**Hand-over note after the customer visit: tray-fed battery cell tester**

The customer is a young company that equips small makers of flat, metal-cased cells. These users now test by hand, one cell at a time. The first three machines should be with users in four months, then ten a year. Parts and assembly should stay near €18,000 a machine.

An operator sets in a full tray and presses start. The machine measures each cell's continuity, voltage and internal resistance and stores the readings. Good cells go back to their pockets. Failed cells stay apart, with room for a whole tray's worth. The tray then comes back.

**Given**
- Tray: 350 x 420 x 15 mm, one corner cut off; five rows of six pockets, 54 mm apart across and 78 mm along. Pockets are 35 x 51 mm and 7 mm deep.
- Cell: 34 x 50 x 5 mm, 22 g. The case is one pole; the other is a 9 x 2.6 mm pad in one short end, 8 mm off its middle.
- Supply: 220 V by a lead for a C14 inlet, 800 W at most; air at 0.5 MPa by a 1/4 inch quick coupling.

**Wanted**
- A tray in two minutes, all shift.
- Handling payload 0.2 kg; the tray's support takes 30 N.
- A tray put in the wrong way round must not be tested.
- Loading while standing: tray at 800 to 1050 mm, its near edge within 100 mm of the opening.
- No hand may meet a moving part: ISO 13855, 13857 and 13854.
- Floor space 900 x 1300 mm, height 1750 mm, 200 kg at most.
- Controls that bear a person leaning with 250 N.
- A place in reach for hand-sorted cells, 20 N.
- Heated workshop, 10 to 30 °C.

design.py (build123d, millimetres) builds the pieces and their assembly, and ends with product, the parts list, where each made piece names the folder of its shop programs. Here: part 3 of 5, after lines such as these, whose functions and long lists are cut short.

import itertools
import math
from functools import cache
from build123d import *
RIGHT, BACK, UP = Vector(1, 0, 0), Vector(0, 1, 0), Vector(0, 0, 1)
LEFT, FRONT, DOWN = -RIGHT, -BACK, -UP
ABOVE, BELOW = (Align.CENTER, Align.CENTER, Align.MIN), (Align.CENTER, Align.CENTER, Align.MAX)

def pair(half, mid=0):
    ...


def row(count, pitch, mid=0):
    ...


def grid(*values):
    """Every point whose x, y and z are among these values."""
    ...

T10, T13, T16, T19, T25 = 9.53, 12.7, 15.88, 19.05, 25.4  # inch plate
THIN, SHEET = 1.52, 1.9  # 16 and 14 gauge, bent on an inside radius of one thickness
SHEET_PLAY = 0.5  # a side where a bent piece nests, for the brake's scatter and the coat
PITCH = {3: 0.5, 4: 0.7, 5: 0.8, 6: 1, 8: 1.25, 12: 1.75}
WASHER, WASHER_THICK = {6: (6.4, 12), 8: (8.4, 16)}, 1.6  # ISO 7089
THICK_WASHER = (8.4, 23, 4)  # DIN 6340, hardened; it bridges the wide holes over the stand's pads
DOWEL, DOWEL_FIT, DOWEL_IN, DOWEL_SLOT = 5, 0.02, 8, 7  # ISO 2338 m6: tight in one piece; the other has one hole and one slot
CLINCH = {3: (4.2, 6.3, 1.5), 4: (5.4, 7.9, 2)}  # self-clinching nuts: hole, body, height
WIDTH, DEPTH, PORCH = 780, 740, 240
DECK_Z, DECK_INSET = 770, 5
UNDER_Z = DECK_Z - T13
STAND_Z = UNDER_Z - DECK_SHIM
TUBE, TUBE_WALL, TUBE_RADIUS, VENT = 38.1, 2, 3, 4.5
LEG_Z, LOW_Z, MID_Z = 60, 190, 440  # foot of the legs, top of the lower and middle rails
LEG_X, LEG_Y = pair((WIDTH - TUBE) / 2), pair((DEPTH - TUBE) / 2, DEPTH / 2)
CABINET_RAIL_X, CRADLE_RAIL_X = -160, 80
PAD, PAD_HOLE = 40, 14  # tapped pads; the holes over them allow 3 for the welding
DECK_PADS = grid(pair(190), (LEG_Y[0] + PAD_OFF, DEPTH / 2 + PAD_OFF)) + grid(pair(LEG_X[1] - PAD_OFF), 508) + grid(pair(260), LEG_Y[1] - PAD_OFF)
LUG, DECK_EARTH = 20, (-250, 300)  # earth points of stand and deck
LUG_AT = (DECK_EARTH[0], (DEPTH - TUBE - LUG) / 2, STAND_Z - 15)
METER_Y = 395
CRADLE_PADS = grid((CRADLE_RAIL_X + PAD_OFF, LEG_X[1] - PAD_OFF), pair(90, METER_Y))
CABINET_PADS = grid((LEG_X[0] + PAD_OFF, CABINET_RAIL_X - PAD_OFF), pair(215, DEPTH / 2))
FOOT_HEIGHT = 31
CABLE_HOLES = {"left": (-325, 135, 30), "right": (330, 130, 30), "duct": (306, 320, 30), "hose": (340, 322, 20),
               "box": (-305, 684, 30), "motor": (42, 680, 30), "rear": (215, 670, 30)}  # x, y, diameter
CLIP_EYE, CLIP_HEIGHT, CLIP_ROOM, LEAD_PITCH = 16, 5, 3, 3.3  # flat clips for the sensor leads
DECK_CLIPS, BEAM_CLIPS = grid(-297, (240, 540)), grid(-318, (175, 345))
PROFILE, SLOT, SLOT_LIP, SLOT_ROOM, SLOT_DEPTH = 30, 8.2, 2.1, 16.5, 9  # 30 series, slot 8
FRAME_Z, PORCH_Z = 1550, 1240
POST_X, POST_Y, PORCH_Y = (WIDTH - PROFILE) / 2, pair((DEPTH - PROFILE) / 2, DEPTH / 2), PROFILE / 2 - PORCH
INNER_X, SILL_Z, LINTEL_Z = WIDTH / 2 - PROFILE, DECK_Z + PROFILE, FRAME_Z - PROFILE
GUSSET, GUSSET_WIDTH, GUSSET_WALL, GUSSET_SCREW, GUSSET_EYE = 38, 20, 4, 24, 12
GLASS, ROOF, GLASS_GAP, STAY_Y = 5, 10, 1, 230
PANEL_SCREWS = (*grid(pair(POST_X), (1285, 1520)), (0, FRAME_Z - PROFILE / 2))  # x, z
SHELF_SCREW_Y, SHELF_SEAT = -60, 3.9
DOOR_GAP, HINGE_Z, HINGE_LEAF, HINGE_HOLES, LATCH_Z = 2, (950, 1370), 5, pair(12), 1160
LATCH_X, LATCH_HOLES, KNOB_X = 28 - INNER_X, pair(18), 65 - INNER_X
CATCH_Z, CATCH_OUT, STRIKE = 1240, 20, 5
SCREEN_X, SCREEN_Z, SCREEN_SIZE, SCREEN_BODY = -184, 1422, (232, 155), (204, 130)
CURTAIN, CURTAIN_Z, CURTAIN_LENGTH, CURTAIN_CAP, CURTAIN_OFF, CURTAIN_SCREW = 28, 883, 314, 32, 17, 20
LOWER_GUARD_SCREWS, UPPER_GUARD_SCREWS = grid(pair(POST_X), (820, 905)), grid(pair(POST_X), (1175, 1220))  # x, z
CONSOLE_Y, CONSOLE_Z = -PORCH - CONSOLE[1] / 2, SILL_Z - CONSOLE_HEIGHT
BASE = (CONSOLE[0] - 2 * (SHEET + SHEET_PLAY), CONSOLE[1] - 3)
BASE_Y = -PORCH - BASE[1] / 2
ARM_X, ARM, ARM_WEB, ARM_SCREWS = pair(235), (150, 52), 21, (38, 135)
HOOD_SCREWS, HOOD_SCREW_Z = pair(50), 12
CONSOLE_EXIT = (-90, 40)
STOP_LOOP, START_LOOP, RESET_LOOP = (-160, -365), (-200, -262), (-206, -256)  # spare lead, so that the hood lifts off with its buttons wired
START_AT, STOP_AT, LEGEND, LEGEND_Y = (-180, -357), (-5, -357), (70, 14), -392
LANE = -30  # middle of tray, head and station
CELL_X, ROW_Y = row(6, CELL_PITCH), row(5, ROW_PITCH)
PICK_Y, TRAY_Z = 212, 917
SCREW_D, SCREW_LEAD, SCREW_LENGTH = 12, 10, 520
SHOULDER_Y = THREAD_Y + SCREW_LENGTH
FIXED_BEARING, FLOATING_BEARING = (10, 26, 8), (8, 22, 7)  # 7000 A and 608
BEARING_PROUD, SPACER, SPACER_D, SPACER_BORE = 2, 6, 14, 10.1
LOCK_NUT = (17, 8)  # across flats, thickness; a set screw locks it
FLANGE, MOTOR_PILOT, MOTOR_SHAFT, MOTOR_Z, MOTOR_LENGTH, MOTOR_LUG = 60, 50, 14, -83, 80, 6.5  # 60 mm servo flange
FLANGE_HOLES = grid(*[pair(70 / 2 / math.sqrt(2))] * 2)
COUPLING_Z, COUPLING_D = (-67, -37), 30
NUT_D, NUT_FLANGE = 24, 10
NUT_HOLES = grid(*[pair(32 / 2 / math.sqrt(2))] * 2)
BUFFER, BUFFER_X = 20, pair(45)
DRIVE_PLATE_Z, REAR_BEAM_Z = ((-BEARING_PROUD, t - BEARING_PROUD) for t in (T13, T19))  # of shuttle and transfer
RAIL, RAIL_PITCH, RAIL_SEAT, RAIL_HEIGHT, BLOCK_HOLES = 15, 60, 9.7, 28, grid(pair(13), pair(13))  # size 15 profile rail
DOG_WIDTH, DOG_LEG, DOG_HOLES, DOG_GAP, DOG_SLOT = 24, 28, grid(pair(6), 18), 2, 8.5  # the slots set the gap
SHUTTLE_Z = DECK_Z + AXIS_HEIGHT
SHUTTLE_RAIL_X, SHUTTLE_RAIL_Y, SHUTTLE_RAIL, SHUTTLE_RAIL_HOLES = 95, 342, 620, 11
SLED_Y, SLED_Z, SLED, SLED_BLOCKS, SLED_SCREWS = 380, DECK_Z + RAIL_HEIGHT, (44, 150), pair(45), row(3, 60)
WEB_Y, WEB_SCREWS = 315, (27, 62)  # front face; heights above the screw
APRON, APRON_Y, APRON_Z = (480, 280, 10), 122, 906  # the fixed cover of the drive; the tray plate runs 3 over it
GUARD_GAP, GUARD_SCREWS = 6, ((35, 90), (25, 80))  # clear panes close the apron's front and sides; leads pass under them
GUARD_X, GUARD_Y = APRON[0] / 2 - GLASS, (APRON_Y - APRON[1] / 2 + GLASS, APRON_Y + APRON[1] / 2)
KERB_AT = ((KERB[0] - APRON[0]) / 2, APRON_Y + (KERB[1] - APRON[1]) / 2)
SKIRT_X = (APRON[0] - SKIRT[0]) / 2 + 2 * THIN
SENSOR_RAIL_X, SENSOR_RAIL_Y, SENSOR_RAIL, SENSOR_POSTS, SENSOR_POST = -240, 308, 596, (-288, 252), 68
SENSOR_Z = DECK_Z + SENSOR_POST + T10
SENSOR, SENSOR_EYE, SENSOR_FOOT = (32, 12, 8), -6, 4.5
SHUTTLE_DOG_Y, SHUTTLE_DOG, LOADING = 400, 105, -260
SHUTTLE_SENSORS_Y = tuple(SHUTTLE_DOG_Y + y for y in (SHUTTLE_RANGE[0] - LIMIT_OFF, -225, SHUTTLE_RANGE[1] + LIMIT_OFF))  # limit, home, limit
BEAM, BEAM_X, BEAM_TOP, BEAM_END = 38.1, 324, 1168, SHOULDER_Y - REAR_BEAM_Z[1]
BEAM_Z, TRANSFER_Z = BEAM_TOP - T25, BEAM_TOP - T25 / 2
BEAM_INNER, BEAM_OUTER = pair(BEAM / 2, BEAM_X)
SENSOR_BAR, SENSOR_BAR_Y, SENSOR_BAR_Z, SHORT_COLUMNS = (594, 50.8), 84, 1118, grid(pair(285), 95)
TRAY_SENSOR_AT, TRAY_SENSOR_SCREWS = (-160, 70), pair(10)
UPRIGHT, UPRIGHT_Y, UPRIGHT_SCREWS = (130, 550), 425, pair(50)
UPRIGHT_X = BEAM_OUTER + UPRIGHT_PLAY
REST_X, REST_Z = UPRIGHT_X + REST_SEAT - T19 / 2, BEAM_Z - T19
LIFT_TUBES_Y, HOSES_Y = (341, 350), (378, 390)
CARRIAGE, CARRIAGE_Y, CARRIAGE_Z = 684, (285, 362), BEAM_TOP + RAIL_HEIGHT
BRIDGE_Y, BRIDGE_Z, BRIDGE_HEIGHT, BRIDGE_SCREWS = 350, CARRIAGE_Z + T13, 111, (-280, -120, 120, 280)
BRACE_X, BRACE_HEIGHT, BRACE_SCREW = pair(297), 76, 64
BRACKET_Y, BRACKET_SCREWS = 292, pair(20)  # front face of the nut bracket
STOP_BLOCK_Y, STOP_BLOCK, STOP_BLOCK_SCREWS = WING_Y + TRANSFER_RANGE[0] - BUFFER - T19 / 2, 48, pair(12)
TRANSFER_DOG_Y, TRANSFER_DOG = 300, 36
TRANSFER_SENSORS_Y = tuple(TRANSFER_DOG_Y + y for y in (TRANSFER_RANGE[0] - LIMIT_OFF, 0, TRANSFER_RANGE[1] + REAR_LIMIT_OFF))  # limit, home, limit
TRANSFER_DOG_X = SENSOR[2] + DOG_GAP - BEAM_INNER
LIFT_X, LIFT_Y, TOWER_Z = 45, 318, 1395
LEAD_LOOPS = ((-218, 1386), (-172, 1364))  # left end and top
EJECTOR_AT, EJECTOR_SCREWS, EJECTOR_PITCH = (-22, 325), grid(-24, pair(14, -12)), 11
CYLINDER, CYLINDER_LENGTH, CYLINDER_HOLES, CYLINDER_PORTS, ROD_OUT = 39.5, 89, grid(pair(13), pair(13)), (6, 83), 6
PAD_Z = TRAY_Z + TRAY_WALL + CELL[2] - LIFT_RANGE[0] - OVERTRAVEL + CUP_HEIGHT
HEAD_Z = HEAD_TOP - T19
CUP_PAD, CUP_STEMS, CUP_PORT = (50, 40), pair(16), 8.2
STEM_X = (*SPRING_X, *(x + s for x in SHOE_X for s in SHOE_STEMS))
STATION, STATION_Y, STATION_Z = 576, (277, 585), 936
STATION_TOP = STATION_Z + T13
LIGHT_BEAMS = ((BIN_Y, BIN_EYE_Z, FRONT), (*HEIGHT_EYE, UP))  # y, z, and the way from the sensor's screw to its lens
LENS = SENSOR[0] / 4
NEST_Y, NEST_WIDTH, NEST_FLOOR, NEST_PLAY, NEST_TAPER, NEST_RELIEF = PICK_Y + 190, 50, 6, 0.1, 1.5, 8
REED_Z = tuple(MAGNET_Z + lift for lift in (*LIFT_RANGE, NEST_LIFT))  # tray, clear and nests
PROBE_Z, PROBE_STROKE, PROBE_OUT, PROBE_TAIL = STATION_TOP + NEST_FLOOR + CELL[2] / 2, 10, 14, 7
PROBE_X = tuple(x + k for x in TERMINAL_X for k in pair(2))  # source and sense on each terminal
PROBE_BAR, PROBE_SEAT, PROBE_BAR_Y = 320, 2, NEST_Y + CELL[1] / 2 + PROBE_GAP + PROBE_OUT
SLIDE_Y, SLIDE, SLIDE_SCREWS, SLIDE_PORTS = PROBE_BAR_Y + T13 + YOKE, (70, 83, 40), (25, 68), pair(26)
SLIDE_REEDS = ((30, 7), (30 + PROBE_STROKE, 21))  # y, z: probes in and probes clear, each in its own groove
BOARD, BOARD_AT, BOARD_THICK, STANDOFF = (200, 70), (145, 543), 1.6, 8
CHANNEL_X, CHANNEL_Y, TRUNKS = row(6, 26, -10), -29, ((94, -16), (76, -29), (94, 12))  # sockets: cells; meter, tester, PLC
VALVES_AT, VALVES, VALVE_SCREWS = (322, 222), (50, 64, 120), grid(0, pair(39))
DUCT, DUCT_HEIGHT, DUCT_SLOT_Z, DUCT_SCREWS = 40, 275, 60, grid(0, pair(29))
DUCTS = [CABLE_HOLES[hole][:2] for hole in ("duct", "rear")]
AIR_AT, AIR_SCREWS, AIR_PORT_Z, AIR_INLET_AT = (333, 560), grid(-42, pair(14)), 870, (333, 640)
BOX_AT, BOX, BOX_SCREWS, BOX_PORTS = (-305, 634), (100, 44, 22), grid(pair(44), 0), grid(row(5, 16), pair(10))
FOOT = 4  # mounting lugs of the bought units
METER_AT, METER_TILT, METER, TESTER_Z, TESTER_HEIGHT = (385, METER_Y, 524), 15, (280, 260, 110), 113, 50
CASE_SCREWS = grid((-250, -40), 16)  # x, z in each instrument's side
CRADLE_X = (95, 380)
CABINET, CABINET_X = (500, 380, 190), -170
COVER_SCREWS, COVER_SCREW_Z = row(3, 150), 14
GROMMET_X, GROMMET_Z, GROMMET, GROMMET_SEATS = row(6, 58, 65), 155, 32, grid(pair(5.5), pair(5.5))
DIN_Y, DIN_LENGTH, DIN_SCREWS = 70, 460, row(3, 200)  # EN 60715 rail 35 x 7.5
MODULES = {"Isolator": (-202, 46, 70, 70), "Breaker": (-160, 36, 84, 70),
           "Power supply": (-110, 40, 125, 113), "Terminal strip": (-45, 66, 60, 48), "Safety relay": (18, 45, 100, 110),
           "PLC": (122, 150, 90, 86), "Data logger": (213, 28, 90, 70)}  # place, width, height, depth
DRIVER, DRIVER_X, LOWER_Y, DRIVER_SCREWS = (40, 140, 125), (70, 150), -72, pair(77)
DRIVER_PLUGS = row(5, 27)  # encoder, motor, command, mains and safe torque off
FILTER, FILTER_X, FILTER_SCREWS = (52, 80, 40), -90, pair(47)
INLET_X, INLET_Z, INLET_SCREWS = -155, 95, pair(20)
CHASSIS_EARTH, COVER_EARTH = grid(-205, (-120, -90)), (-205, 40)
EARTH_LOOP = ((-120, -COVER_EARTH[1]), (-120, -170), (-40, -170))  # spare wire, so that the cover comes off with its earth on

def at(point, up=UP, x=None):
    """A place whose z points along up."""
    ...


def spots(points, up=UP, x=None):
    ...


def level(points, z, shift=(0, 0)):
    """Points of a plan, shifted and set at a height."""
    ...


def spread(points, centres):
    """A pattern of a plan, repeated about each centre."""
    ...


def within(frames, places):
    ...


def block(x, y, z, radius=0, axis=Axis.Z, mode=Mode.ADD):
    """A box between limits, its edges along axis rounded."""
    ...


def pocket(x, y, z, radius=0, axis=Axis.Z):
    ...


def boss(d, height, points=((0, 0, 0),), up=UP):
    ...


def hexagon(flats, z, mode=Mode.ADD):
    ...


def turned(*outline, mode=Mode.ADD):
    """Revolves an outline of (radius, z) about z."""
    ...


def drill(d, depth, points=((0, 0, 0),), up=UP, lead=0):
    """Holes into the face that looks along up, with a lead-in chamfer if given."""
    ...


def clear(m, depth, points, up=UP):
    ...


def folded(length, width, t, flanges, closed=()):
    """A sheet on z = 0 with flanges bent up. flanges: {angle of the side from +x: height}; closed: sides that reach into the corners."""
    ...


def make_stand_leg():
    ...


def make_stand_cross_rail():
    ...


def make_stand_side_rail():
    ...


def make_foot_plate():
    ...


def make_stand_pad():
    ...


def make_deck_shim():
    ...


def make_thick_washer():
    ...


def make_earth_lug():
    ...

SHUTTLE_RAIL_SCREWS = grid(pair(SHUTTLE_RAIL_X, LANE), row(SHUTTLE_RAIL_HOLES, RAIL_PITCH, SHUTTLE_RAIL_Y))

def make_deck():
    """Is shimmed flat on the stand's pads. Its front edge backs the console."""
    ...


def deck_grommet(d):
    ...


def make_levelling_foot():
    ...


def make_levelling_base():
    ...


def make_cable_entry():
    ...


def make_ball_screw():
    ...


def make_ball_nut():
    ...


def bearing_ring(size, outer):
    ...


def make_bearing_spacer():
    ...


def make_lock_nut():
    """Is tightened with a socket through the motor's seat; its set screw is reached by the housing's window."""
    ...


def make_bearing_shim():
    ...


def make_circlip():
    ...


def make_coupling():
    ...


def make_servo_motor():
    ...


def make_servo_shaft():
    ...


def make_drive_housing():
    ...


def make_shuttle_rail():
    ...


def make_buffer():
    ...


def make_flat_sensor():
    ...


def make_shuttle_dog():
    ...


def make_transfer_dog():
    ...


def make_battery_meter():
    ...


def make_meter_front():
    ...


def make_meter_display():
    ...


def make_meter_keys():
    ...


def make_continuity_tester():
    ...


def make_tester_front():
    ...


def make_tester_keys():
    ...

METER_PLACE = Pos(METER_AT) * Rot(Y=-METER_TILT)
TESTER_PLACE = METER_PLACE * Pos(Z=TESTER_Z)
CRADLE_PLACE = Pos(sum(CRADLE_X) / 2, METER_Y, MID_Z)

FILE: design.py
def make_instrument_cradle():
    width = METER[1] + 2 * (SHEET + SHEET_PLAY)
    meter, tester = (CRADLE_PLACE.inverse() * place for place in (METER_PLACE, TESTER_PLACE))
    with BuildPart() as cradle:
        folded(CRADLE_X[1] - CRADLE_X[0], width, SHEET, {90: 212, 270: 212})
        with Locations(tester * Pos(Z=TESTER_HEIGHT)):  # the walls follow the instruments' top and front
            Box(2 * METER[0] + 100, width + 2, 200, align=ABOVE, mode=Mode.SUBTRACT)
        with Locations(meter * Pos(X=-10)):
            Box(100, width + 2, 400, align=(Align.MIN, Align.CENTER, Align.CENTER), mode=Mode.SUBTRACT)
        clear(4, width, [(frame * Pos(x, width / 2, z)).position for frame in (meter, tester) for x, z in CASE_SCREWS], BACK)
        drill(PAD_HOLE, SHEET, level(CRADLE_PADS, SHEET, (-sum(CRADLE_X) / 2, -METER_Y)))
    return cradle.part


PANEL_HOLES = spread(grid(0, DRIVER_SCREWS), grid(DRIVER_X, LOWER_Y)) + spread(grid(0, FILTER_SCREWS), [(FILTER_X, LOWER_Y)])


def make_control_chassis():
    """Lies on its back; +y is its top."""
    width, height, depth = CABINET
    with BuildPart() as chassis:
        folded(width, height, SHEET, {0: 24, 180: 24, **dict.fromkeys((90, 270), depth - THIN - SHEET_PLAY)})
        drill(CLINCH[4][0], SHEET, level(PANEL_HOLES + grid(DIN_SCREWS, DIN_Y), SHEET))
        drill(CLINCH[4][0], width, grid(width / 2, COVER_SCREWS, COVER_SCREW_Z), RIGHT)
        drill(4, SHEET, level(CHASSIS_EARTH, SHEET))
        drill(GROMMET, SHEET, grid(GROMMET_X, height / 2, GROMMET_Z), BACK)
        drill(PAD_HOLE, SHEET, [(DEPTH / 2 - y, -height / 2, CABINET_X - x) for x, y in CABINET_PADS], FRONT)
        pocket(pair(14, INLET_X), pair(SHEET, -height / 2), pair(10.2, INLET_Z), 2, Axis.Y)  # IEC 60320 C14
        drill(CLINCH[3][0], SHEET, [(INLET_X + x, -height / 2, INLET_Z) for x in INLET_SCREWS], FRONT)
    return chassis.part


def make_control_cover():
    """Lies on its front; +y is its bottom."""
    width, (height, depth) = CABINET[0] + 2 * (THIN + SHEET_PLAY), CABINET[1:]
    with BuildPart() as cover:
        folded(width, height, THIN, {0: depth, 180: depth})
        clear(4, width, grid(width / 2, COVER_SCREWS, depth - COVER_SCREW_Z), RIGHT)
        drill(38, THIN, [(MODULES["Isolator"][0], -DIN_Y, THIN)])
        drill(4, THIN, [(*COVER_EARTH, THIN)])
        with BuildSketch():  # vents, low and high
            with Locations(*grid(row(4, 90, 40), row(3, 12, -150) + row(3, 12, 150))):
                SlotOverall(70, 4)
        extrude(amount=THIN, mode=Mode.SUBTRACT)
    return cover.part


def make_din_rail():
    with BuildPart() as rail:
        block(pair(DIN_LENGTH / 2), pair(13.5), (0, 7.5))
        block(pair(DIN_LENGTH / 2), pair(17.5), (6.5, 7.5))
        pocket(pair(DIN_LENGTH / 2), pair(12.5), (1, 7.5))
        clear(4, 1, grid(DIN_SCREWS, 0, 1))
    return rail.part


def din_module(name):
    """A housing that clips behind the rail's lips, with a row of terminals on each shoulder."""
    _, width, height, depth = MODULES[name]
    with BuildPart() as module:
        block(pair(width / 2), pair(height / 2), (4, depth - 12))
        block(pair(width / 2), pair(height / 2 - 14), (depth - 12, depth))
        pocket(pair(width / 2), pair(17), (4, 7.5))
        pocket(pair(width / 2), pair(17.5), (6.5, 7.5))
        with Locations(*grid(row(width // 11, 10), pair(height / 2 - 7), depth - 12)):
            Box(5, 5, 4, mode=Mode.SUBTRACT)
        if name == "Isolator":
            front = CABINET[2] - SHEET
            turned((0, depth), (5, depth), (5, front - 6), (18, front - 6), (18, front + 6), (0, front + 6))
            block(pair(4), pair(17), (front + 6, front + 20), 2)
    return module.part


def panel_unit(size, screws):
    block(pair(size[0] / 2), pair(screws[1] + 7), (0, FOOT), 3)
    block(pair(size[0] / 2), pair(size[1] / 2), (0, size[2]))
    clear(4, FOOT, grid(0, screws, FOOT))


def make_servo_driver():
    with BuildPart() as driver:
        panel_unit(DRIVER, DRIVER_SCREWS)
        for z in row(7, 12, 55):  # heat sink
            pocket(pair(8, -DRIVER[0] / 2), pair(DRIVER[1] / 2), pair(4, z))
        for y in DRIVER_PLUGS:
            block(pair(7), pair(12, y), (DRIVER[2], DRIVER[2] + 5), 2)
    return driver.part


def make_mains_filter():
    with BuildPart() as can:
        panel_unit(FILTER, FILTER_SCREWS)
        for y in pair(30):
            block(pair(15), pair(6, y), (FILTER[2], FILTER[2] + 8))
    return can.part


def make_mains_inlet():
    with BuildPart() as inlet:
        block(pair(25), pair(12), (0, FOOT), 6)
        block(pair(13.8), pair(10), (-22, 0), 2)
        pocket(pair(12.2), pair(8.2), (-13, FOOT), 2)
        for x, y in ((-7, -2), (0, 2), (7, -2)):
            block(pair(1, x), pair(2, y), (-13, 0))
        clear(3, FOOT, grid(INLET_SCREWS, 0, FOOT))
    return inlet.part


def make_earth_tag():
    with BuildPart() as tag:
        boss(9, 1)
        block((0, 10), pair(2), (0, 1))
        block((9, 18), pair(2.5), (0, 5), 2, Axis.X)
        clear(4, 1, [(0, 0, 1)])
    return tag.part


def make_toothed_washer():
    with BuildPart() as washer:
        boss(8, 0.5)
        drill(4.3, 0.5, up=DOWN)
        with PolarLocations(4, 8):
            Box(2, 1.2, 1, mode=Mode.SUBTRACT)
    return washer.part


@cache
def make_fastener(designation):
    """A standard screw, nut, washer or pin, such as ISO4762 M5x16."""
    standard, size = designation.split()
    d, length = (*map(int, size.lstrip("M").split("x")), 0)[:2]
    with BuildPart() as part:
        if standard == "ISO2338":
            boss(d, length)
            chamfer(part.edges().filter_by(GeomType.CIRCLE), d / 10)
        elif standard == "STUD":
            boss(d, length)
        elif standard == "CLINCH":
            boss(*CLINCH[d][1:])
            boss(CLINCH[d][0], 0.9, up=DOWN)
            drill(d, 3, [(0, 0, 2)])
        elif standard == "ISO7089":
            boss(WASHER[d][1], WASHER_THICK)
            drill(WASHER[d][0], WASHER_THICK, up=DOWN)
        elif standard == "ISO4032":
            flats, height = {4: (7, 3.2), 6: (10, 5.2), 12: (18, 10.8)}[d]
            hexagon(flats, (0, height))
            drill(d, height, up=DOWN)
        else:
            r = d / 2
            shank = (0, -length), (r - 0.12 * d, -length), (r, 0.12 * d - length)
            key = {3: 2, 4: 2.5, 5: 3, 6: 4, 8: 5}[d]
            if standard == "ISO4762":
                head, key = {3: (5.5, 2.5), 4: (7, 3), 5: (8.5, 4), 6: (10, 5), 8: (13, 6)}[d]
                turned(*shank, (r, 0), (head / 2, 0), (head / 2, d), (0, d))
                hexagon(key, (0.45 * d, d), Mode.SUBTRACT)
            elif standard == "ISO7380":
                head = {3: 5.7, 4: 7.6, 5: 9.5, 6: 10.5, 8: 14}[d]
                turned(*shank, (r, 0), (head / 2, 0), (head / 2, 0.1 * d), (0.4 * head, 0.35 * d), (0.24 * head, 0.55 * d), (0, 0.55 * d))
                hexagon(key, (0.22 * d, d), Mode.SUBTRACT)
            elif standard == "ISO10642":
                turned(*shank, (r, -0.62 * d), (1.12 * d, 0), (0, 0))
                hexagon(key, (-0.44 * d, 0), Mode.SUBTRACT)
            elif standard == "ISO4026":
                turned(*shank, (r, 0), (0, 0))
                hexagon(r, (-0.6 * d, 0), Mode.SUBTRACT)
            else:
                turned(*shank, (r, 0), (0, 0))
                hexagon(10, (0, 4))
    return part.part


# ================================================================ places
SIDES = (LEFT, RIGHT)
SIDE_CORNERS = [at((x, y, z), up, along) for x in pair(POST_X)
                for front, rear, top in ((PROFILE, DEPTH - PROFILE, LINTEL_Z), (PROFILE - PORCH, 0, PORCH_Z - PROFILE))
                for y, along in ((front, BACK), (rear, FRONT)) for z, up in ((SILL_Z, UP), (top, DOWN))]
CORNERS = SIDE_CORNERS + [at((side.X * INNER_X, y, z), up, -side) for side in SIDES
                          for y, z, up in ((PORCH_Y, SILL_Z, UP), (POST_Y[0], LINTEL_Z, DOWN), (POST_Y[1], SILL_Z, UP), (POST_Y[1], LINTEL_Z, DOWN))]
STAYS = [at((x, STAY_Y, z), up, BACK) for x in pair(POST_X) for z, up in ((SILL_Z, UP), (LINTEL_Z, DOWN))]
BRACKET_SLOTS = within(CORNERS, [at((GUSSET_SCREW, 0, 0)), at((0, 0, GUSSET_SCREW), RIGHT, UP)]) + within(STAYS, [at((GUSSET_SCREW, 0, 0))])
PANE_EYES = [(corner * Pos(GUSSET_EYE, 0, GUSSET_EYE)).position for corner in SIDE_CORNERS + STAYS]
PANEL_SLOTS = [at((x, 0, z), FRONT, UP if x else RIGHT) for x, z in PANEL_SCREWS]

SHELF_SLOTS = spots(grid(pair(POST_X), SHELF_SCREW_Y, PORCH_Z), UP, BACK)
ROOF_SEATS, SHELF_SEATS = spots(grid(pair(POST_X), POST_Y, FRAME_Z + ROOF)), spots(grid(pair(POST_X), PORCH_Y, PORCH_Z + SHELF_SEAT))
CONSOLE_SLOTS = spots(grid((0, *ARM_X), -PORCH, DECK_Z + PROFILE / 2), FRONT)
BASE_PLACE, ARMS = Pos(0, BASE_Y, CONSOLE_Z), spots(grid(ARM_X, -PORCH - SHEET, CONSOLE_Z + SHEET))
HOOD_SEATS = [BASE_PLACE * at((side.X * BASE[0] / 2, y, HOOD_SCREW_Z), side) for side in SIDES for y in HOOD_SCREWS]
CURTAINS = [at((side.X * (INNER_X - CURTAIN_OFF), PORCH_Y, CURTAIN_Z + CURTAIN_LENGTH / 2), UP, -side) for side in SIDES]
CURTAIN_ENDS = within(CURTAINS, [at(up * CURTAIN_LENGTH / 2, up) for up in (DOWN, UP)])
CURTAIN_SLOTS = within(CURTAIN_ENDS, [at((-CURTAIN_OFF, 0, CURTAIN_SCREW), RIGHT, UP)])
LOWER_GUARD_SLOTS, UPPER_GUARD_SLOTS = ([at((x, -PORCH, z), FRONT, UP) for x, z in screws] for screws in (LOWER_GUARD_SCREWS, UPPER_GUARD_SCREWS))
HINGES = spots(grid(INNER_X, DEPTH + HINGE_LEAF, HINGE_Z))
HINGE_SLOTS = within(HINGES, spots(grid(PROFILE / 2, -HINGE_LEAF, HINGE_HOLES), BACK, UP))
LATCH, CATCH = spots(grid(-INNER_X, POST_Y[1], (LATCH_Z, CATCH_Z)), RIGHT, UP)
LATCH_SLOTS = within([LATCH, CATCH], spots(grid(LATCH_HOLES, 0, 0)))
SCREEN = at((SCREEN_X, -GLASS, SCREEN_Z), FRONT)
START, STOP = Pos(*START_AT, SILL_Z), Pos(*STOP_AT, SILL_Z)
DRIVES = spots(grid(LANE, SHOULDER_Y, (SHUTTLE_Z, TRANSFER_Z)), FRONT)
MOTORS, TAILS = within(DRIVES, [Pos(Z=MOTOR_Z)]), within(DRIVES, [Pos(Z=SCREW_LENGTH)])
FIXED_BEARINGS = within(DRIVES, [Pos(Z=-k * FIXED_BEARING[2]) for k in (1, 2)])
NUTS = spots([(LANE, WEB_Y, SHUTTLE_Z), (LANE, BRACKET_Y, TRANSFER_Z)], FRONT)
SLEDS = spots(grid(pair(SHUTTLE_RAIL_X, LANE), SLED_Y, SLED_Z))
TABLE = Pos(LANE, 0, TRAY_Z)
APRON_PLACE = Pos(LANE, 0, APRON_Z)
SKIRT_PLACE, KERB_PLACE = APRON_PLACE * at((SKIRT_X, APRON_Y, THIN), DOWN), APRON_PLACE * Pos(*KERB_AT)
GUARDS = [at((LANE, GUARD_Y[0], DECK_Z), FRONT), *(at((LANE + side.X * GUARD_X, sum(GUARD_Y) / 2, DECK_Z), side, UP.cross(side)) for side in SIDES)]
GUARD_SEATS = (within(GUARDS[:1], spots(grid(pair(GUARD_X - T13 / 2), GUARD_SCREWS[0], GLASS)))
               + within(GUARDS[1:], spots(grid(pair((APRON[1] - GLASS - T13) / 2), GUARD_SCREWS[1], GLASS))))
LOCK_NUTS = within(DRIVES, [Pos(Z=-2 * FIXED_BEARING[2] - SPACER - LOCK_NUT[1])])
DOGS = [at((LANE - SHUTTLE_RAIL_X - T13 / 2, SHUTTLE_DOG_Y, SENSOR_Z + SENSOR[2] + DOG_GAP), UP, LEFT),
        at((TRANSFER_DOG_X, TRANSFER_DOG_Y, CARRIAGE_Z), RIGHT, DOWN)]
AXIS_SENSORS = (spots(grid(SENSOR_RAIL_X - SENSOR_EYE, SHUTTLE_SENSORS_Y, SENSOR_Z))
                + spots(grid(-BEAM_INNER, TRANSFER_SENSORS_Y, TRANSFER_Z - SENSOR_EYE), RIGHT, UP))
BEAM_SENSORS, REFLECTORS = ([at((LANE + side.X * STATION / 2, y, z), -side, way) * Pos(X=-LENS) for y, z, way in LIGHT_BEAMS] for side in SIDES)
UPRIGHTS = [at((side.X * UPRIGHT_X, UPRIGHT_Y, DECK_Z), UP, side) for side in SIDES]
RESTS = within(UPRIGHTS, [Pos(REST_X - UPRIGHT_X, 0, REST_Z - DECK_Z)])
BRACES = spots(grid(BRACE_X, BRIDGE_Y - (T13 + T19) / 2, BRIDGE_Z))
STOP_BLOCKS = spots(grid(pair(BEAM_X), STOP_BLOCK_Y, BEAM_TOP))
LIFT = Pos(LIFT_X, LIFT_Y, TOWER_Z)
HEAD, PADS = Pos(LANE, PICK_Y, HEAD_Z), Pos(LANE, PICK_Y, PAD_Z)
CUPS, STEMS = within([PADS], spots(grid(CELL_X, 0, 0))), within([PADS], spots(grid(STEM_X, 0, T13)))
NESTS = [Pos(LANE + x, NEST_Y, STATION_TOP) for x in CELL_X]
PROBES, SLIDE_PLACE = Pos(LANE, PROBE_BAR_Y, PROBE_Z), Pos(LANE, SLIDE_Y, STATION_TOP)
BOARD_Z = STATION_TOP + STANDOFF
CHASSIS = at((CABINET_X, DEPTH / 2, LOW_Z + CABINET[1] / 2), LEFT, FRONT)
PANEL, INLET = CHASSIS * Pos(Z=SHEET), CHASSIS * at((INLET_X, -CABINET[1] / 2, INLET_Z), FRONT)
COVER = CHASSIS * at((0, 0, CABINET[2]), DOWN)
COVER_SEATS = [CHASSIS * at((side.X * CABINET[0] / 2, y, COVER_SCREW_Z), side) for side in SIDES for y in COVER_SCREWS]
PANEL_SEATS, INLET_SEATS = within([PANEL], spots(level(PANEL_HOLES, 0))), within([INLET], spots(grid(INLET_SCREWS, 0, 0)))
DIN_SEATS, BEHIND_SHEET = within([PANEL], spots(grid(DIN_SCREWS, DIN_Y, 0))), [at((0, 0, -SHEET), DOWN)]
STUDS = [*within([CHASSIS], spots(level(CHASSIS_EARTH, 0))), COVER * Pos(*COVER_EARTH)]
EARTHS = [*(stud * Pos(Z=t) for stud, t in zip(STUDS, (SHEET, SHEET, THIN))), Pos(LUG_AT) * at((0, 0, -T10), DOWN), at((*DECK_EARTH, UNDER_Z), DOWN)]
CLIPS = spots(level(DECK_CLIPS, DECK_Z)) + spots(level(BEAM_CLIPS, BEAM_Z), DOWN, LEFT)
DECK_HOLES = {size: [Pos(x, y, UNDER_Z) for x, y, d in CABLE_HOLES.values() if d == size] for size in (20, 30)}
PAD_SEATS = spots(level(CABINET_PADS, LOW_Z + SHEET) + level(CRADLE_PADS, MID_Z + SHEET))

COPIES, STANDARD = {}, {}


def put(name, piece, places):
    """The copies of a piece, at one place or at several."""
    COPIES[name] = [place * piece for place in (places if isinstance(places, list) else [places])]
    return COPIES[name]


def fasten(name, designation, places, rise=0):
    STANDARD[name] = {"bought": designation, **({"finish": "nickel"} if designation.startswith("ISO7380") else {})}
    return put(name, make_fastener(designation), within(places, [Pos(Z=rise)]))


def dowels(name, places):
    """Half of each stands out of the face that it is pressed into."""
    return fasten(name, f"ISO2338 {DOWEL}x{2 * DOWEL_IN}", places, -DOWEL_IN)


def clipped(name):
    return put(name, din_module(name), PANEL * Pos(MODULES[name][0], DIN_Y))


def every(*names):
    return [f"{name}-{k + 1}" for name in names for k in range(len(COPIES[name]))]


def share(k, count, *names):
    """The k-th of count equal shares of these pieces' copies."""
    return [copy for name in names for n, copy in enumerate(every(name)) if n * count // len(COPIES[name]) == k]


def solid_of(copy):
    name, _, number = copy.rpartition("-")
    return COPIES[name][int(number) - 1]


def joined(first, second, how):
    """A join wherever a copy of the first pieces lies face to face with one of the second."""
    box = {copy: solid_of(copy).bounding_box() for copy in every(*first, *second)}

    def meet(a, b):
        shared = sorted(min(high) - max(low) for low, high in zip(zip(a.min, b.min), zip(a.max, b.max)))
        return shared[0] > -0.01 and shared[1] > 1

    return [[a, b, how] for a in every(*first) for b in every(*second) if meet(box[a], box[b])]


# ================================================================ steps of assembly
def numbers(vector):
    return [round(v, 3) + 0.0 for v in vector]


def step(copies, way=UP, travel=60):
    return {"put": [copies] if isinstance(copies, str) else copies, "from": numbers(way), "travel": travel}


def singly(copies, way=UP, travel=60):
    return [step(copy, way, travel) for copy in copies]


def axial(copies, travel=30):
    """Each copy goes in along its own axis; those that point one way share a step."""
    ways = {}
    for copy in copies:
        ways.setdefault(tuple(numbers(solid_of(copy).location.z_axis.direction)), []).append(copy)
    return [step(group, way, travel) for way, group in ways.items()]


def one_by_one(copies, travel=30):
    return [s for copy in copies for s in axial([copy], travel)]


def rail_screws(screws, blocks):
    """The carriages are run along the rail for the screws that they cover."""
    covered = [s for s in screws if any(abs(solid_of(s).position.Y - solid_of(b).position.Y) < 36 for b in blocks)]
    return [step([s for s in screws if s not in covered], UP, 30), {**step(covered, UP, 30), "aside": dict.fromkeys(blocks, [0, 180, 0])}]


def turned_in(copies):
    """Hammer nuts drop into their slot and turn a quarter."""
    axes = {copy: solid_of(copy).location.z_axis for copy in copies}
    return [{**step(copy, a.direction, 12), "turn": {"at": numbers(a.position), "axis": numbers(a.direction), "angle": 90}} for copy, a in axes.items()]


def aside(name, steps, way=UP, travel=60):
    return [{"group": name, "steps": steps}, step("@" + name, way, travel)]


def fixed_end(k):
    """Bearings, housing, lock nut, coupling and motor of the k-th screw drive. They are changed through the door; for the shuttle's, the rear sill is unscrewed."""
    own = lambda *names: share(k, 2, *names)
    return [step(own("Bearing shim"), BACK), *(step(share(2 * k + n, 4, "Fixed inner ring", "Fixed outer ring"), BACK) for n in (0, 1)),
            step(own("Drive housing"), BACK), *axial(own("Housing screw"), 40), *singly(own("Bearing spacer", "Lock nut"), BACK, 80), *axial(own("Lock nut screw")),
            step(own("Coupling"), BACK), step(own("Servo motor", "Servo shaft"), BACK, 40), *axial(own("Motor screw"), 85), *axial(own("Coupling screw"))]


def doweled(piece, pins, way=UP):
    """A piece takes its dowels on the bench."""
    return aside(f"{piece.lower()} with dowels", [step(f"{piece}-1"), *axial(every(pins))], way)


def earthed(k, travel=200):
    """The k-th earth point: its toothed washer bites through the coat."""
    return one_by_one([*share(k, 5, "Toothed washer", "Earth tag"), every("Earth nut", "Earth screw")[k]], travel)


def floating_end(k):
    return [step(share(k, 2, "Floating inner ring", "Floating outer ring"), FRONT, 15), step(share(k, 2, "Circlip"), FRONT, 10)]


# ================================================================ cables and tubes
BLACK, GREY, CREAM = "black rubber", "grey plastic", "#d9d2b4 plastic"


def run(d, *way, finish=BLACK, bend=4):
    """A line through corner points, bent on a radius of bend diameters. A body's name says what carries the points after it."""
    body, points = "frame", []
    for item in way:
        if isinstance(item, str):
            body = item
        else:
            points.append((body, Vector(item)))
    legs = [b[1] - a[1] for a, b in zip(points, points[1:])]
    wanted = [0, *(bend * d * math.tan(math.radians(a.get_angle(b)) / 2) + 1 for a, b in zip(legs, legs[1:])), 0]
    through = []
    for k, (body, point) in enumerate(points):
        near = [n for n in (k - 1, k) if 0 <= n < len(legs)]
        back = wanted[k] * min(1, *(0.96 * legs[n].length / (wanted[n] + wanted[n + 1]) for n in near))
        for n in near:
            heading = legs[n].normalized()
            through.append([body, numbers(point + heading * (back if n == k else -back)), numbers(heading)])
    return {"d": d, "finish": finish, "through": through}


def terminal(name, along=0, side=1):
    x, _, height, depth = MODULES[name]
    return x + along, DIN_Y + side * (height / 2 - 7), SHEET + depth - 12


def driver_plug(k, n):
    return DRIVER_X[k], LOWER_Y + DRIVER_PLUGS[n], SHEET + DRIVER[2] + 5


def in_cabinet(*points):
    return [(CHASSIS * Pos(p)).position for p in points]


def link(d, start, end, finish=GREY):
    """A jumper inside the cabinet."""
    return run(d, *in_cabinet(start, (*start[:2], GROMMET_Z + 18), (*end[:2], GROMMET_Z + 18), end), finish=finish)


def to_cabinet(seat, z, end):
    """From a height under the deck, by one of the four seats in each cable entry, to a terminal."""
    x, out = spread(GROMMET_SEATS, grid(GROMMET_X, GROMMET_Z))[seat]
    return in_cabinet((x, z - LOW_Z - CABINET[1] / 2, out), (x, CABINET[1] / 2 - 28, out), (*end[:2], out), end)


def by_hole(hole, off, top, seat, z, end):
    """From a height over a hole of the deck, down through it and on to the cabinet."""
    x, y = CABLE_HOLES[hole][0] + off[0], CABLE_HOLES[hole][1] + off[1]
    return [(x, y, top), (x, y, z), *to_cabinet(seat, z, end)]


def box_port(n, z):
    x, y = spread(BOX_PORTS, [BOX_AT])[n]
    return [(x, y, z), (x, y, DECK_Z + BOX[2] + 12)]


def instrument_plug(tester, n):
    """A plug at an instrument's rear, and a point behind it."""
    place, height = (TESTER_PLACE, TESTER_HEIGHT) if tester else (METER_PLACE, METER[2])
    return [(place * Pos(-METER[0] - out, row(3, 50, -50)[n], height - 22)).position for out in (12, 70)]


def safety_leads():
    start, reset, stop, _ = spread(GROMMET_SEATS, [(CONSOLE_EXIT[0], BASE_Y + CONSOLE_EXIT[1])])
    foot_x, foot_y = INNER_X - CURTAIN_OFF, PORCH_Y + CURTAIN / 2
    return [run(5, (-foot_x, foot_y, 890), (-foot_x, -192, 890), (-350, -135, 782), (-350, -60, 778), (-352, 5, 800), (-352, 85, 800),
                *by_hole("left", (-7, -4), 800, 4, 700, terminal("Safety relay", -5)), bend=7),
            run(5, (foot_x, foot_y, 890), (foot_x, -192, 890), (350, -135, 782), (352, 20, 778), (352, 80, 800),
                *by_hole("right", (5, -5), 800, 5, 706, terminal("Safety relay", 5)), bend=7),
            run(5, (STOP_AT[0] - 19, STOP_AT[1], 768), (*STOP_LOOP, 768), (*stop, 768), (*stop, 694),
                *to_cabinet(6, 694, terminal("Safety relay", -5, -1))),
            run(4, (7 - INNER_X, POST_Y[1], LATCH_Z - 30), (7 - INNER_X, POST_Y[1], 900), *by_hole("box", (-8, 0), 810, 7, 688, terminal("Safety relay", 5, -1))),
            run(3, (START_AT[0] + 3, START_AT[1], 770), (*START_LOOP, 770), (*start, 770), (*start, 682), *to_cabinet(8, 682, terminal("PLC", -60))),
            run(3, (START_AT[0] - 3, START_AT[1], 770), (START_AT[0] - 3, START_AT[1], 758), (*RESET_LOOP, 758), (*reset, 758), (*reset, 676),
                *to_cabinet(23, 676, terminal("Safety relay", 15, -1))),
            run(4, (VALVES_AT[0] - 14, VALVES_AT[1] - VALVES[1] / 2 - 10, 855), *by_hole("right", (-6, -2), 855, 22, 668, terminal("Safety relay", 15)))]


def sensor_leads():
    plug, slot = (SCREEN_X - SCREEN_BODY[0] / 2 + 4, POST_Y[0], SCREEN_Z), (-INNER_X - SLOT_DEPTH / 2, POST_Y[0])
    tail, reed = SENSOR_RAIL_X - SENSOR_EYE - SENSOR[0] / 2, LANE - SLIDE[0] / 2 - 1
    bin_tail, height_tail = ((place * Pos(-SENSOR[0] / 2, 0, 3)).position for place in BEAM_SENSORS)
    lanes, floor, under = row(6, LEAD_PITCH, DECK_CLIPS[0][0]), DECK_Z + CLIP_ROOM / 2, BEAM_Z - CLIP_ROOM / 2

    def along_deck(lane, port):
        return [(lanes[lane], 215, floor), (lanes[lane], 590, floor), (lanes[lane], 590, 830 + 4 * lane), *box_port(port, 830 + 4 * lane)]

    leads = [run(6, plug, (*slot, SCREEN_Z), (*slot, 910), (-342, POST_Y[0], 860), (-348, 80, 830), *by_hole("left", (-5, 6), 830, 9, 676, terminal("PLC", -50)), finish="light grey plastic", bend=6),
             run(4, (TRAY_SENSOR_AT[0] - 36, TRAY_SENSOR_AT[1], SENSOR_BAR_Z - 19), (-235, 72, 1102), (-265, 125, 1102),
                 *by_hole("left", (4, -4), 1100, 10, 670, terminal("PLC", -40)), bend=8),
             run(7, (BOX_AT[0], BOX_AT[1] + BOX[1] / 2, DECK_Z + 15), *by_hole("box", (0, 4), DECK_Z + 15, 11, 662, terminal("PLC", -30))),
             run(3, bin_tail, (bin_tail.X, 590, bin_tail.Z), *box_port(5, bin_tail.Z)),
             run(3, height_tail, (height_tail.X, height_tail.Y, 860), (height_tail.X, 590, 860), *box_port(3, 860))]
    for k, y in enumerate(SHUTTLE_SENSORS_Y):  # the front two leave under the guard
        way = [(tail - 10, y, floor), (lanes[3 + k], y + 22, floor), *along_deck(3 + k, 4 + 2 * k)] if k < 2 else box_port(8, SENSOR_Z + 3)
        leads.append(run(3, (tail, y, SENSOR_Z + 3), (tail - 10, y, SENSOR_Z + 3), *way))
    for k, (y, off) in enumerate(zip(TRANSFER_SENSORS_Y, row(3, -LEAD_PITCH))):  # under the beam, down behind the column, and round the sensor post
        x, z = BEAM_CLIPS[0][0] + off, BEAM_Z - 16
        leads.append(run(3, (3 - BEAM_INNER, y, TRANSFER_Z - SENSOR_EYE - SENSOR[0] / 2), (3 - BEAM_INNER, y, z), (x, y - 24, z), (x, y - 56, under), (x, 112, under), (x, 112, 810),
                         (x + 10, 70, floor), (off - 290, 7 + off, floor), (-222 - off, 7 + off, floor), (-222 - off, 90, floor), *along_deck(k, k)))
    for k, (_, y, z) in enumerate(Vector(0, SLIDE_Y + y, STATION_TOP + z) for y, z in SLIDE_REEDS):
        leads.append(run(3, (reed, y, z), (16 * k - 289, y, z), *box_port(7 + 2 * k, z)))
    for k, (height, (left, top)) in enumerate(zip(REED_Z, LEAD_LOOPS)):  # the spare length stands in loops behind the bridge plate
        y, z, rear = LIFT_Y - CYLINDER / 2 - 1, TOWER_Z + height, 370 + 5 * k
        leads.append(run(4, "gantry", (LIFT_X, y, z), (LIFT_X, y - 30, z), (22, y - 20, TOWER_Z + 78), (14, rear, TOWER_Z + 70), (-60, rear, 1310),
                         (left, rear, 1300), (left, rear, top), (-100, rear, top), (-85, 350, TOWER_Z + 88),
                         (-50, LIFT_Y + 8 * k, TOWER_Z + 88), (-50, LIFT_Y + 8 * k, TOWER_Z + 58), bend=10))
    z = TOWER_Z + REED_Z[2]
    leads.append(run(4, "gantry", (LIFT_X, LIFT_Y + CYLINDER / 2 + 1, z), (LIFT_X, 364, z), (-38, 364, TOWER_Z + 78), (-38, LIFT_Y, TOWER_Z + 78), (-38, LIFT_Y, TOWER_Z + 58)))
    return leads


def motor_leads():
    leads, x = [], LANE + FLANGE / 2 + 12
    for n, back in enumerate((62, 44)):
        y = SHOULDER_Y - MOTOR_Z + back
        leads.append(run(6, (x, y, SHUTTLE_Z), *by_hole("motor", (0, 5 - 10 * n), SHUTTLE_Z, 16 + n, 612 + 8 * n, driver_plug(0, n))))
        leads.append(run(6, (x, y, TRANSFER_Z), *by_hole("rear", (-4, 5 - 10 * n), TRANSFER_Z, 18 + n, 628 + 8 * n, driver_plug(1, n))))
    return leads


def air_lines():
    x, front = UPRIGHT_X + 1.5 * T16, EJECTOR_AT[1] - 41
    valves = spread(grid(pair(12), pair(20)), [VALVES_AT])
    top, rear = DECK_Z + VALVES[2] - 8, VALVES_AT[1] + VALVES[1] / 2 - 8
    lines = [run(8, (*AIR_INLET_AT, DECK_Z + 6), (*AIR_INLET_AT, AIR_PORT_Z), (AIR_AT[0], AIR_AT[1] + 14, AIR_PORT_Z)),
             run(8, (AIR_AT[0], AIR_AT[1] - 14, AIR_PORT_Z), (AIR_AT[0], UPRIGHT_Y, AIR_PORT_Z), (AIR_AT[0], rear, AIR_PORT_Z)),
             run(4, (AIR_AT[0] + 27, AIR_AT[1] + 15, AIR_PORT_Z), (AIR_AT[0] + 27, DUCTS[1][1], AIR_PORT_Z), (300, DUCTS[1][1], DECK_Z + DUCT_SLOT_Z),
                 *by_hole("rear", (7, 0), DECK_Z + DUCT_SLOT_Z, 12, 654, terminal("PLC", -20))),
             run(6, (VALVES_AT[0] + 14, VALVES_AT[1] - VALVES[1] / 2 - 10, 855), *by_hole("right", (0, 5), 855, 13, 646, terminal("PLC", 10)))]
    for k, y in enumerate(HOSES_Y):  # air and multicore to the ejectors
        start = EJECTOR_AT[0] + (18, 32)[k]
        loop = ["gantry", (start, front, TOWER_Z + 9), (start, 232 + 14 * k, TOWER_Z + 9), (150, 262 + 10 * k, 1432 - 10 * k), "frame", (x, y, 1345), (x, y, 1040)]
        if k:
            foot = [(x, y, 905), (x, 338, 850), *by_hole("hose", (2.5, 0), 810, 14, 706, terminal("PLC", 20))]
        else:
            foot = [(x, 340, 920), (AIR_AT[0], 335, 835), (AIR_AT[0], rear, 835)]
        lines.append(run(8, *loop, *foot, finish=CREAM, bend=5))
    for k, (y, z) in enumerate(zip(LIFT_TUBES_Y, CYLINDER_PORTS)):
        port = LIFT_X + CYLINDER / 2 + 12
        lines.append(run(6, "gantry", (port, LIFT_Y + 14, TOWER_Z + z), (port, 372, TOWER_Z + z), (port + 56, 372, TOWER_Z + z), (165, 236, 1442 + 8 * k),
                         "frame", (x, y, 1350), (x, y, 1060), (*valves[2 + k], 950), (*valves[2 + k], top), bend=5))
    for k, port in enumerate(SLIDE_PORTS):
        y, z = SLIDE_Y + SLIDE[1] + 12, STATION_TOP + 70 - 8 * k
        lines.append(run(6, (LANE + port, y, STATION_TOP + 26), (LANE + port, y, z), (279, y + 20, z), (279, y + 20, 915 + 8 * k), (279, 290, 915 + 8 * k),
                         (*valves[k], 915 + 8 * k), (*valves[k], top)))
    for k, (port, cup) in enumerate(zip(row(6, EJECTOR_PITCH, EJECTOR_AT[0]), CELL_X)):  # vacuum
        tied, cup, z = row(6, 4.2, 45)[k], LANE + cup, PAD_Z + CUP_PORT
        lines.append(run(4, "gantry", (port, front + 3, TOWER_Z + 32), (port, 255, TOWER_Z + 32), (tied, 268, 1375), (tied, 268, 1305),
                         "head", (cup, 266, 1205), (cup, 293, 1040), (cup, 293, 985), f"cup {k + 1}", (cup, 268, z), (cup, PICK_Y + CUP_PAD[1] / 2 + 10, z), bend=12))
    return lines


def measuring_leads():
    tail, socket = PROBE_BAR_Y + T13 + PROBE_TAIL, BOARD_Z + BOARD_THICK
    leads = []
    for k, x in enumerate(PROBE_X):
        to = BOARD_AT[0] + row(4, 2.5, CHANNEL_X[k // 4])[k % 4], BOARD_AT[1] + CHANNEL_Y
        y, z = tail + 9 + 1.6 * (k % 4), 971 + 1.4 * (k // 4)
        leads.append(run(1.2, "probes", (LANE + x, tail, PROBE_Z), (LANE + x, y, PROBE_Z), (LANE + x, y, z), "frame", (to[0], y + 8, z), (*to, z), (*to, socket), finish="white plastic"))
    duct_x, duct_y, _ = CABLE_HOLES["duct"]
    for k, off in enumerate(((-6, -5), (6, -5), (0, 6))):
        x, y, z = BOARD_AT[0] + TRUNKS[k][0], BOARD_AT[1] + TRUNKS[k][1], DECK_Z + DUCT_HEIGHT + 26 + 6 * k
        way = [(x, y, socket), (x, y, 990), (duct_x + off[0], y, 990), (duct_x + off[0], 420, z)]
        if k == 2:
            way += by_hole("duct", off, z, 15, 698, terminal("PLC", 30))
        else:
            down = duct_x + off[0], duct_y + off[1]
            way += [(*down, z), (*down, 704 + 6 * k), (30, METER_Y - 100 - 10 * (1 - k), 704), *instrument_plug(k, 0)[::-1]]
        leads.append(run(5, *way))
    for k in (0, 1):
        for n, end in ((1, terminal("Data logger", 10 * k - 5)), (2, terminal("Terminal strip", 10 * k - 25))):
            plug, behind = instrument_plug(k, n)
            leads.append(run(6, plug, behind, (-80, behind.Y, 612 + 14 * k), *to_cabinet(2 * (2 - n) + k, 612 + 14 * k, end), finish=GREY))
    return leads


def cabinet_wiring():
    pins = (INLET_X, 22 - CABINET[1] / 2, INLET_Z)
    line, load = ((FILTER_X, LOWER_Y + y, SHEET + FILTER[2] + 8) for y in pair(30))
    feed = terminal("Isolator", -5, -1)
    return [run(6, *in_cabinet(pins, (INLET_X, -60, INLET_Z), (*feed[:2], INLET_Z + 10), feed), finish=GREY),
            link(5, terminal("Isolator", -5), terminal("Breaker")), link(6, terminal("Breaker", 0, -1), line),
            link(6, load, terminal("Terminal strip", -25, -1)),
            link(5, terminal("Terminal strip", -5, -1), terminal("Power supply", 0, -1)),
            link(4, terminal("Power supply"), terminal("Terminal strip", 15), "blue plastic"),
            link(4, terminal("Terminal strip", 15, -1), terminal("PLC", -60, -1), "blue plastic"),
            link(3, terminal("Terminal strip", 25, -1), terminal("Safety relay", -15, -1), "blue plastic"),
            link(4, terminal("Safety relay", 8), terminal("PLC"), "blue plastic"), link(4, terminal("PLC", 50, -1), terminal("Data logger", 5, -1)),
            *(link(6, terminal("Terminal strip", 4 * k - 17, -1), driver_plug(k, 3)) for k in (0, 1)),
            *(link(5, terminal("Safety relay", 4 * k - 17), driver_plug(k, 4), "yellow plastic") for k in (0, 1)),
            *(link(5, terminal("PLC", 40 * k - 30, -1), driver_plug(k, 2)) for k in (0, 1))]


def earth_wires():
    """The inlet's wire has a stud of its own. From the second stud the terminal strip earths cover, stand and deck."""
    tags = [[(place * Pos(out, 0, 3)).position for out in (18, 50)] for place in EARTHS]
    ends = [terminal("Terminal strip", *way) for way in ((5, -1), (5, 1), (-5, 1), (25, 1))]
    ways = [in_cabinet((INLET_X, CHASSIS_EARTH[0][1], INLET_Z - 6), (INLET_X, 22 - CABINET[1] / 2, INLET_Z - 6)),
            in_cabinet((-130, CHASSIS_EARTH[1][1], GROMMET_Z), (*ends[0][:2], GROMMET_Z), ends[0]),
            in_cabinet(*level([*EARTH_LOOP, ends[1][:2]], GROMMET_Z + 24), ends[1]),
            *([(tags[3 + k][1].X, tags[3 + k][1].Y, 690), *to_cabinet(20 + k, 690, ends[2 + k])] for k in (0, 1))]
    return [run(3, *tag, *way, finish="#9ab82a plastic") for tag, way in zip(tags, ways)]


# ================================================================ list of pieces
def made(material, finish, *names, **more):
    return {name: {"folder": name.lower().replace(" ", "_"), "material": material, "finish": finish, **more} for name in names}


def bought(what, material, finish, grams, *threads, **more):
    return {"bought": what, "material": material, "finish": finish, "grams": grams, "threads": [t for group in threads for t in group], **more}


def thread(d, depth, points=((0, 0, 0),), up=UP, male=False, pitch=None):
    return [{"male": male, "d": d, "pitch": pitch or PITCH[d], "from": numbers(p), "to": numbers(Vector(p) - up * depth)} for p in points]


def slide(name, on, moves, point, axis, travel, **more):
    return {"name": name, "type": "slide", "on": on, "moves": moves, "at": numbers(point), "axis": numbers(axis), "range": numbers(travel), **more}


if __name__ == "__main__":
    assembly = Compound(children=[
        # stand and deck
        *put("Stand leg", make_stand_leg(), spots(grid(LEG_X, LEG_Y, LEG_Z))),  # Stand leg
        *put("Stand cross rail", make_stand_cross_rail(), spots([(TUBE - WIDTH / 2, y, z - TUBE / 2) for y, z in grid(LEG_Y, (LOW_Z, MID_Z, STAND_Z)) + [(DEPTH / 2, STAND_Z)]], RIGHT)),  # Stand cross rail
        *put("Stand side rail", make_stand_side_rail(), spots([(x, TUBE, z - TUBE / 2) for x, z in grid((*LEG_X, CABINET_RAIL_X), LOW_Z) + grid((CRADLE_RAIL_X, LEG_X[1]), MID_Z) + grid(LEG_X, STAND_Z)], BACK, LEFT)),  # Stand side rail
        *put("Stand pad", make_stand_pad(), spots(level(CABINET_PADS, LOW_Z) + level(CRADLE_PADS, MID_Z) + level(DECK_PADS, STAND_Z))),  # Stand pad
        *put("Earth lug", make_earth_lug(), Pos(LUG_AT)),  # Earth lug
        *put("Foot plate", make_foot_plate(), spots(grid(LEG_X, LEG_Y, LEG_Z))),  # Foot plate
        *put("Levelling foot", make_levelling_foot(), spots(grid(LEG_X, LEG_Y, FOOT_HEIGHT))),  # Levelling foot
        *put("Levelling base", make_levelling_base(), spots(grid(LEG_X, LEG_Y, FOOT_HEIGHT))),  # Levelling base
        *fasten("Foot nut", "ISO4032 M12", spots(grid(LEG_X, LEG_Y, LEG_Z - T13), DOWN)),  # Foot nut
        *put("Deck", make_deck(), Pos(Z=DECK_Z)),  # Deck
        *put("Deck shim", make_deck_shim(), spots(level(DECK_PADS, STAND_Z))),  # Deck shim
        *put("Deck washer", make_thick_washer(), spots(level(DECK_PADS, DECK_Z))),  # Deck washer
        *fasten("Deck screw", "ISO4762 M8x30", spots(level(DECK_PADS, DECK_Z)), THICK_WASHER[2]),  # Deck screw
        *put("Deck grommet", deck_grommet(30), DECK_HOLES[30]),  # Deck grommet
        *put("Hose grommet", deck_grommet(20), DECK_HOLES[20]),  # Hose grommet
        # controls and instruments
        *put("Control chassis", make_control_chassis(), CHASSIS),  # Control chassis
        *put("Control cover", make_control_cover(), COVER),  # Control cover
        *fasten("Cover screw", "ISO7380 M4x8", COVER_SEATS, THIN + SHEET_PLAY),  # Cover screw
        *fasten("Chassis nut", "CLINCH M4", within(COVER_SEATS + DIN_SEATS + PANEL_SEATS, BEHIND_SHEET)),  # Chassis nut
        *put("Cabinet grommet", make_cable_entry(), within([CHASSIS], spots(grid(GROMMET_X, CABINET[1] / 2 - SHEET, GROMMET_Z), BACK))),  # Cabinet grommet

        *put("DIN rail", make_din_rail(), PANEL * Pos(Y=DIN_Y)),  # DIN rail
        *clipped("Isolator"),  # Isolator
        *clipped("Breaker"),  # Breaker
        *clipped("Power supply"),  # Power supply
        *clipped("Terminal strip"),  # Terminal strip
        *clipped("Safety relay"),  # Safety relay
        *clipped("PLC"),  # PLC
        *clipped("Data logger"),  # Data logger
        *put("Servo driver", make_servo_driver(), within([PANEL], spots(grid(DRIVER_X, LOWER_Y, 0)))),  # Servo driver
        *put("Mains filter", make_mains_filter(), PANEL * Pos(FILTER_X, LOWER_Y)),  # Mains filter
        *put("Mains inlet", make_mains_inlet(), INLET),  # Mains inlet
        *fasten("Earth stud", "STUD M4x8", STUDS),  # Earth stud
        *put("Toothed washer", make_toothed_washer(), EARTHS),  # Toothed washer
        *put("Earth tag", make_earth_tag(), within(EARTHS, [Pos(Z=0.5)])),  # Earth tag
        *fasten("Earth nut", "ISO4032 M4", EARTHS[:3], 1.5),  # Earth nut
        *fasten("Earth screw", "ISO7380 M4x8", EARTHS[3:], 1.5),  # Earth screw
        *fasten("DIN rail screw", "ISO7380 M4x6", DIN_SEATS, 1),  # DIN rail screw
        *fasten("Chassis screw", "ISO7380 M4x8", PANEL_SEATS, FOOT),  # Chassis screw
        *fasten("Inlet nut", "CLINCH M3", within(INLET_SEATS, BEHIND_SHEET)),  # Inlet nut
        *fasten("Inlet screw", "ISO7380 M3x8", INLET_SEATS, FOOT),  # Inlet screw
        *put("Instrument cradle", make_instrument_cradle(), CRADLE_PLACE),  # Instrument cradle
        *put("Pad washer", make_thick_washer(), PAD_SEATS),  # Pad washer
        *fasten("Pad screw", "ISO7380 M8x16", PAD_SEATS, THICK_WASHER[2]),  # Pad screw
        *put("Battery meter", make_battery_meter(), METER_PLACE),  # Battery meter
        *put("Meter front", make_meter_front(), METER_PLACE),  # Meter front
        *put("Meter display", make_meter_display(), METER_PLACE),  # Meter display
        *put("Meter keys", make_meter_keys(), METER_PLACE),  # Meter keys
        *put("Continuity tester", make_continuity_tester(), TESTER_PLACE),  # Continuity tester
        *put("Tester front", make_tester_front(), TESTER_PLACE),  # Tester front
        *put("Tester keys", make_tester_keys(), TESTER_PLACE),  # Tester keys
        *fasten("Instrument screw", "ISO7380 M4x8", within([METER_PLACE, TESTER_PLACE], [at((x, side.Y * METER[1] / 2, z), side) for side in (FRONT, BACK) for x, z in CASE_SCREWS]), SHEET + SHEET_PLAY),  # Instrument screw
        # both screw drives
        *put("Ball screw", make_ball_screw(), DRIVES),  # Ball screw
        *put("Ball nut", make_ball_nut(), NUTS),  # Ball nut
        *fasten("Nut screw", "ISO4762 M4x20", within(NUTS, spots(level(NUT_HOLES, NUT_FLANGE)))),  # Nut screw
        *put("Fixed inner ring", bearing_ring(FIXED_BEARING, False), FIXED_BEARINGS),  # Fixed inner ring
        *put("Fixed outer ring", bearing_ring(FIXED_BEARING, True), FIXED_BEARINGS),  # Fixed outer ring
        *put("Bearing shim", make_bearing_shim(), DRIVES),  # Bearing shim
        *put("Floating inner ring", bearing_ring(FLOATING_BEARING, False), TAILS),  # Floating inner ring
        *put("Floating outer ring", bearing_ring(FLOATING_BEARING, True), TAILS),  # Floating outer ring
        *put("Circlip", make_circlip(), within(TAILS, [Pos(Z=FLOATING_BEARING[2])])),  # Circlip
        *put("Bearing spacer", make_bearing_spacer(), within(DRIVES, [Pos(Z=-2 * FIXED_BEARING[2] - SPACER)])),  # Bearing spacer
        *put("Lock nut", make_lock_nut(), LOCK_NUTS),  # Lock nut
        *fasten("Lock nut screw", "ISO4026 M3x4", within(LOCK_NUTS, [at((0, FIXED_BEARING[0] / 2, LOCK_NUT[1] / 2), BACK)]), 4),  # Lock nut screw
        *put("Drive housing", make_drive_housing(), DRIVES),  # Drive housing
        *fasten("Housing screw", "ISO4762 M5x25", within(DRIVES, spots(level(FLANGE_HOLES, DRIVE_PLATE_Z[1])))),  # Housing screw
        *put("Coupling", make_coupling(), DRIVES),  # Coupling
        *fasten("Coupling screw", "ISO4026 M4x8", within(DRIVES, spots([(0, MOTOR_SHAFT / 2 - 0.5, COUPLING_Z[0] + 5.5), (0, 3.5, COUPLING_Z[1] - 5.5)], BACK)), 8),  # Coupling screw
        *put("Servo motor", make_servo_motor(), MOTORS),  # Servo motor
        *put("Servo shaft", make_servo_shaft(), MOTORS),  # Servo shaft
        *fasten("Motor screw", "ISO4762 M5x16", within(MOTORS, spots(level(FLANGE_HOLES, -MOTOR_LUG), DOWN))),  # Motor screw
        *put("Rear buffer", make_buffer(), [drive * Pos(x, 0, plate[1]) for drive, plate in zip(DRIVES, (DRIVE_PLATE_Z, REAR_BEAM_Z)) for x in BUFFER_X]),  # Rear buffer
        *put("Front buffer", make_buffer(), within(TAILS[:1], spots(grid(BUFFER_X, 0, 0), DOWN)) + within(STOP_BLOCKS, [at((0, T19 / 2, RAIL_HEIGHT + T13 / 2), BACK)])),  # Front buffer
        *put("Axis sensor", make_flat_sensor(), AXIS_SENSORS),  # Axis sensor
        *fasten("Sensor screw", "ISO4762 M3x10", within(AXIS_SENSORS + BEAM_SENSORS + REFLECTORS, [Pos(X=SENSOR_EYE)]), SENSOR_FOOT),  # Sensor screw
        *put("Shuttle dog", make_shuttle_dog(), DOGS[0] * Pos(X=SHUTTLE_DOG / 2)),  # Shuttle dog
        *put("Transfer dog", make_transfer_dog(), DOGS[1] * Pos(X=TRANSFER_DOG / 2)),  # Transfer dog
        *fasten("Dog screw", "ISO7380 M4x10", within(DOGS, spots([(SHEET, y, z) for y, z in DOG_HOLES], RIGHT))),  # Dog screw
        # A1, tray shuttle
        *put("Shuttle rail", make_shuttle_rail(), spots(grid(pair(SHUTTLE_RAIL_X, LANE), SHUTTLE_RAIL_Y, DECK_Z))),  # Shuttle rail
        *fasten("Shuttle rail screw", "ISO4762 M4x20", spots(level(SHUTTLE_RAIL_SCREWS, DECK_Z + RAIL_SEAT))),  # Shuttle rail screw
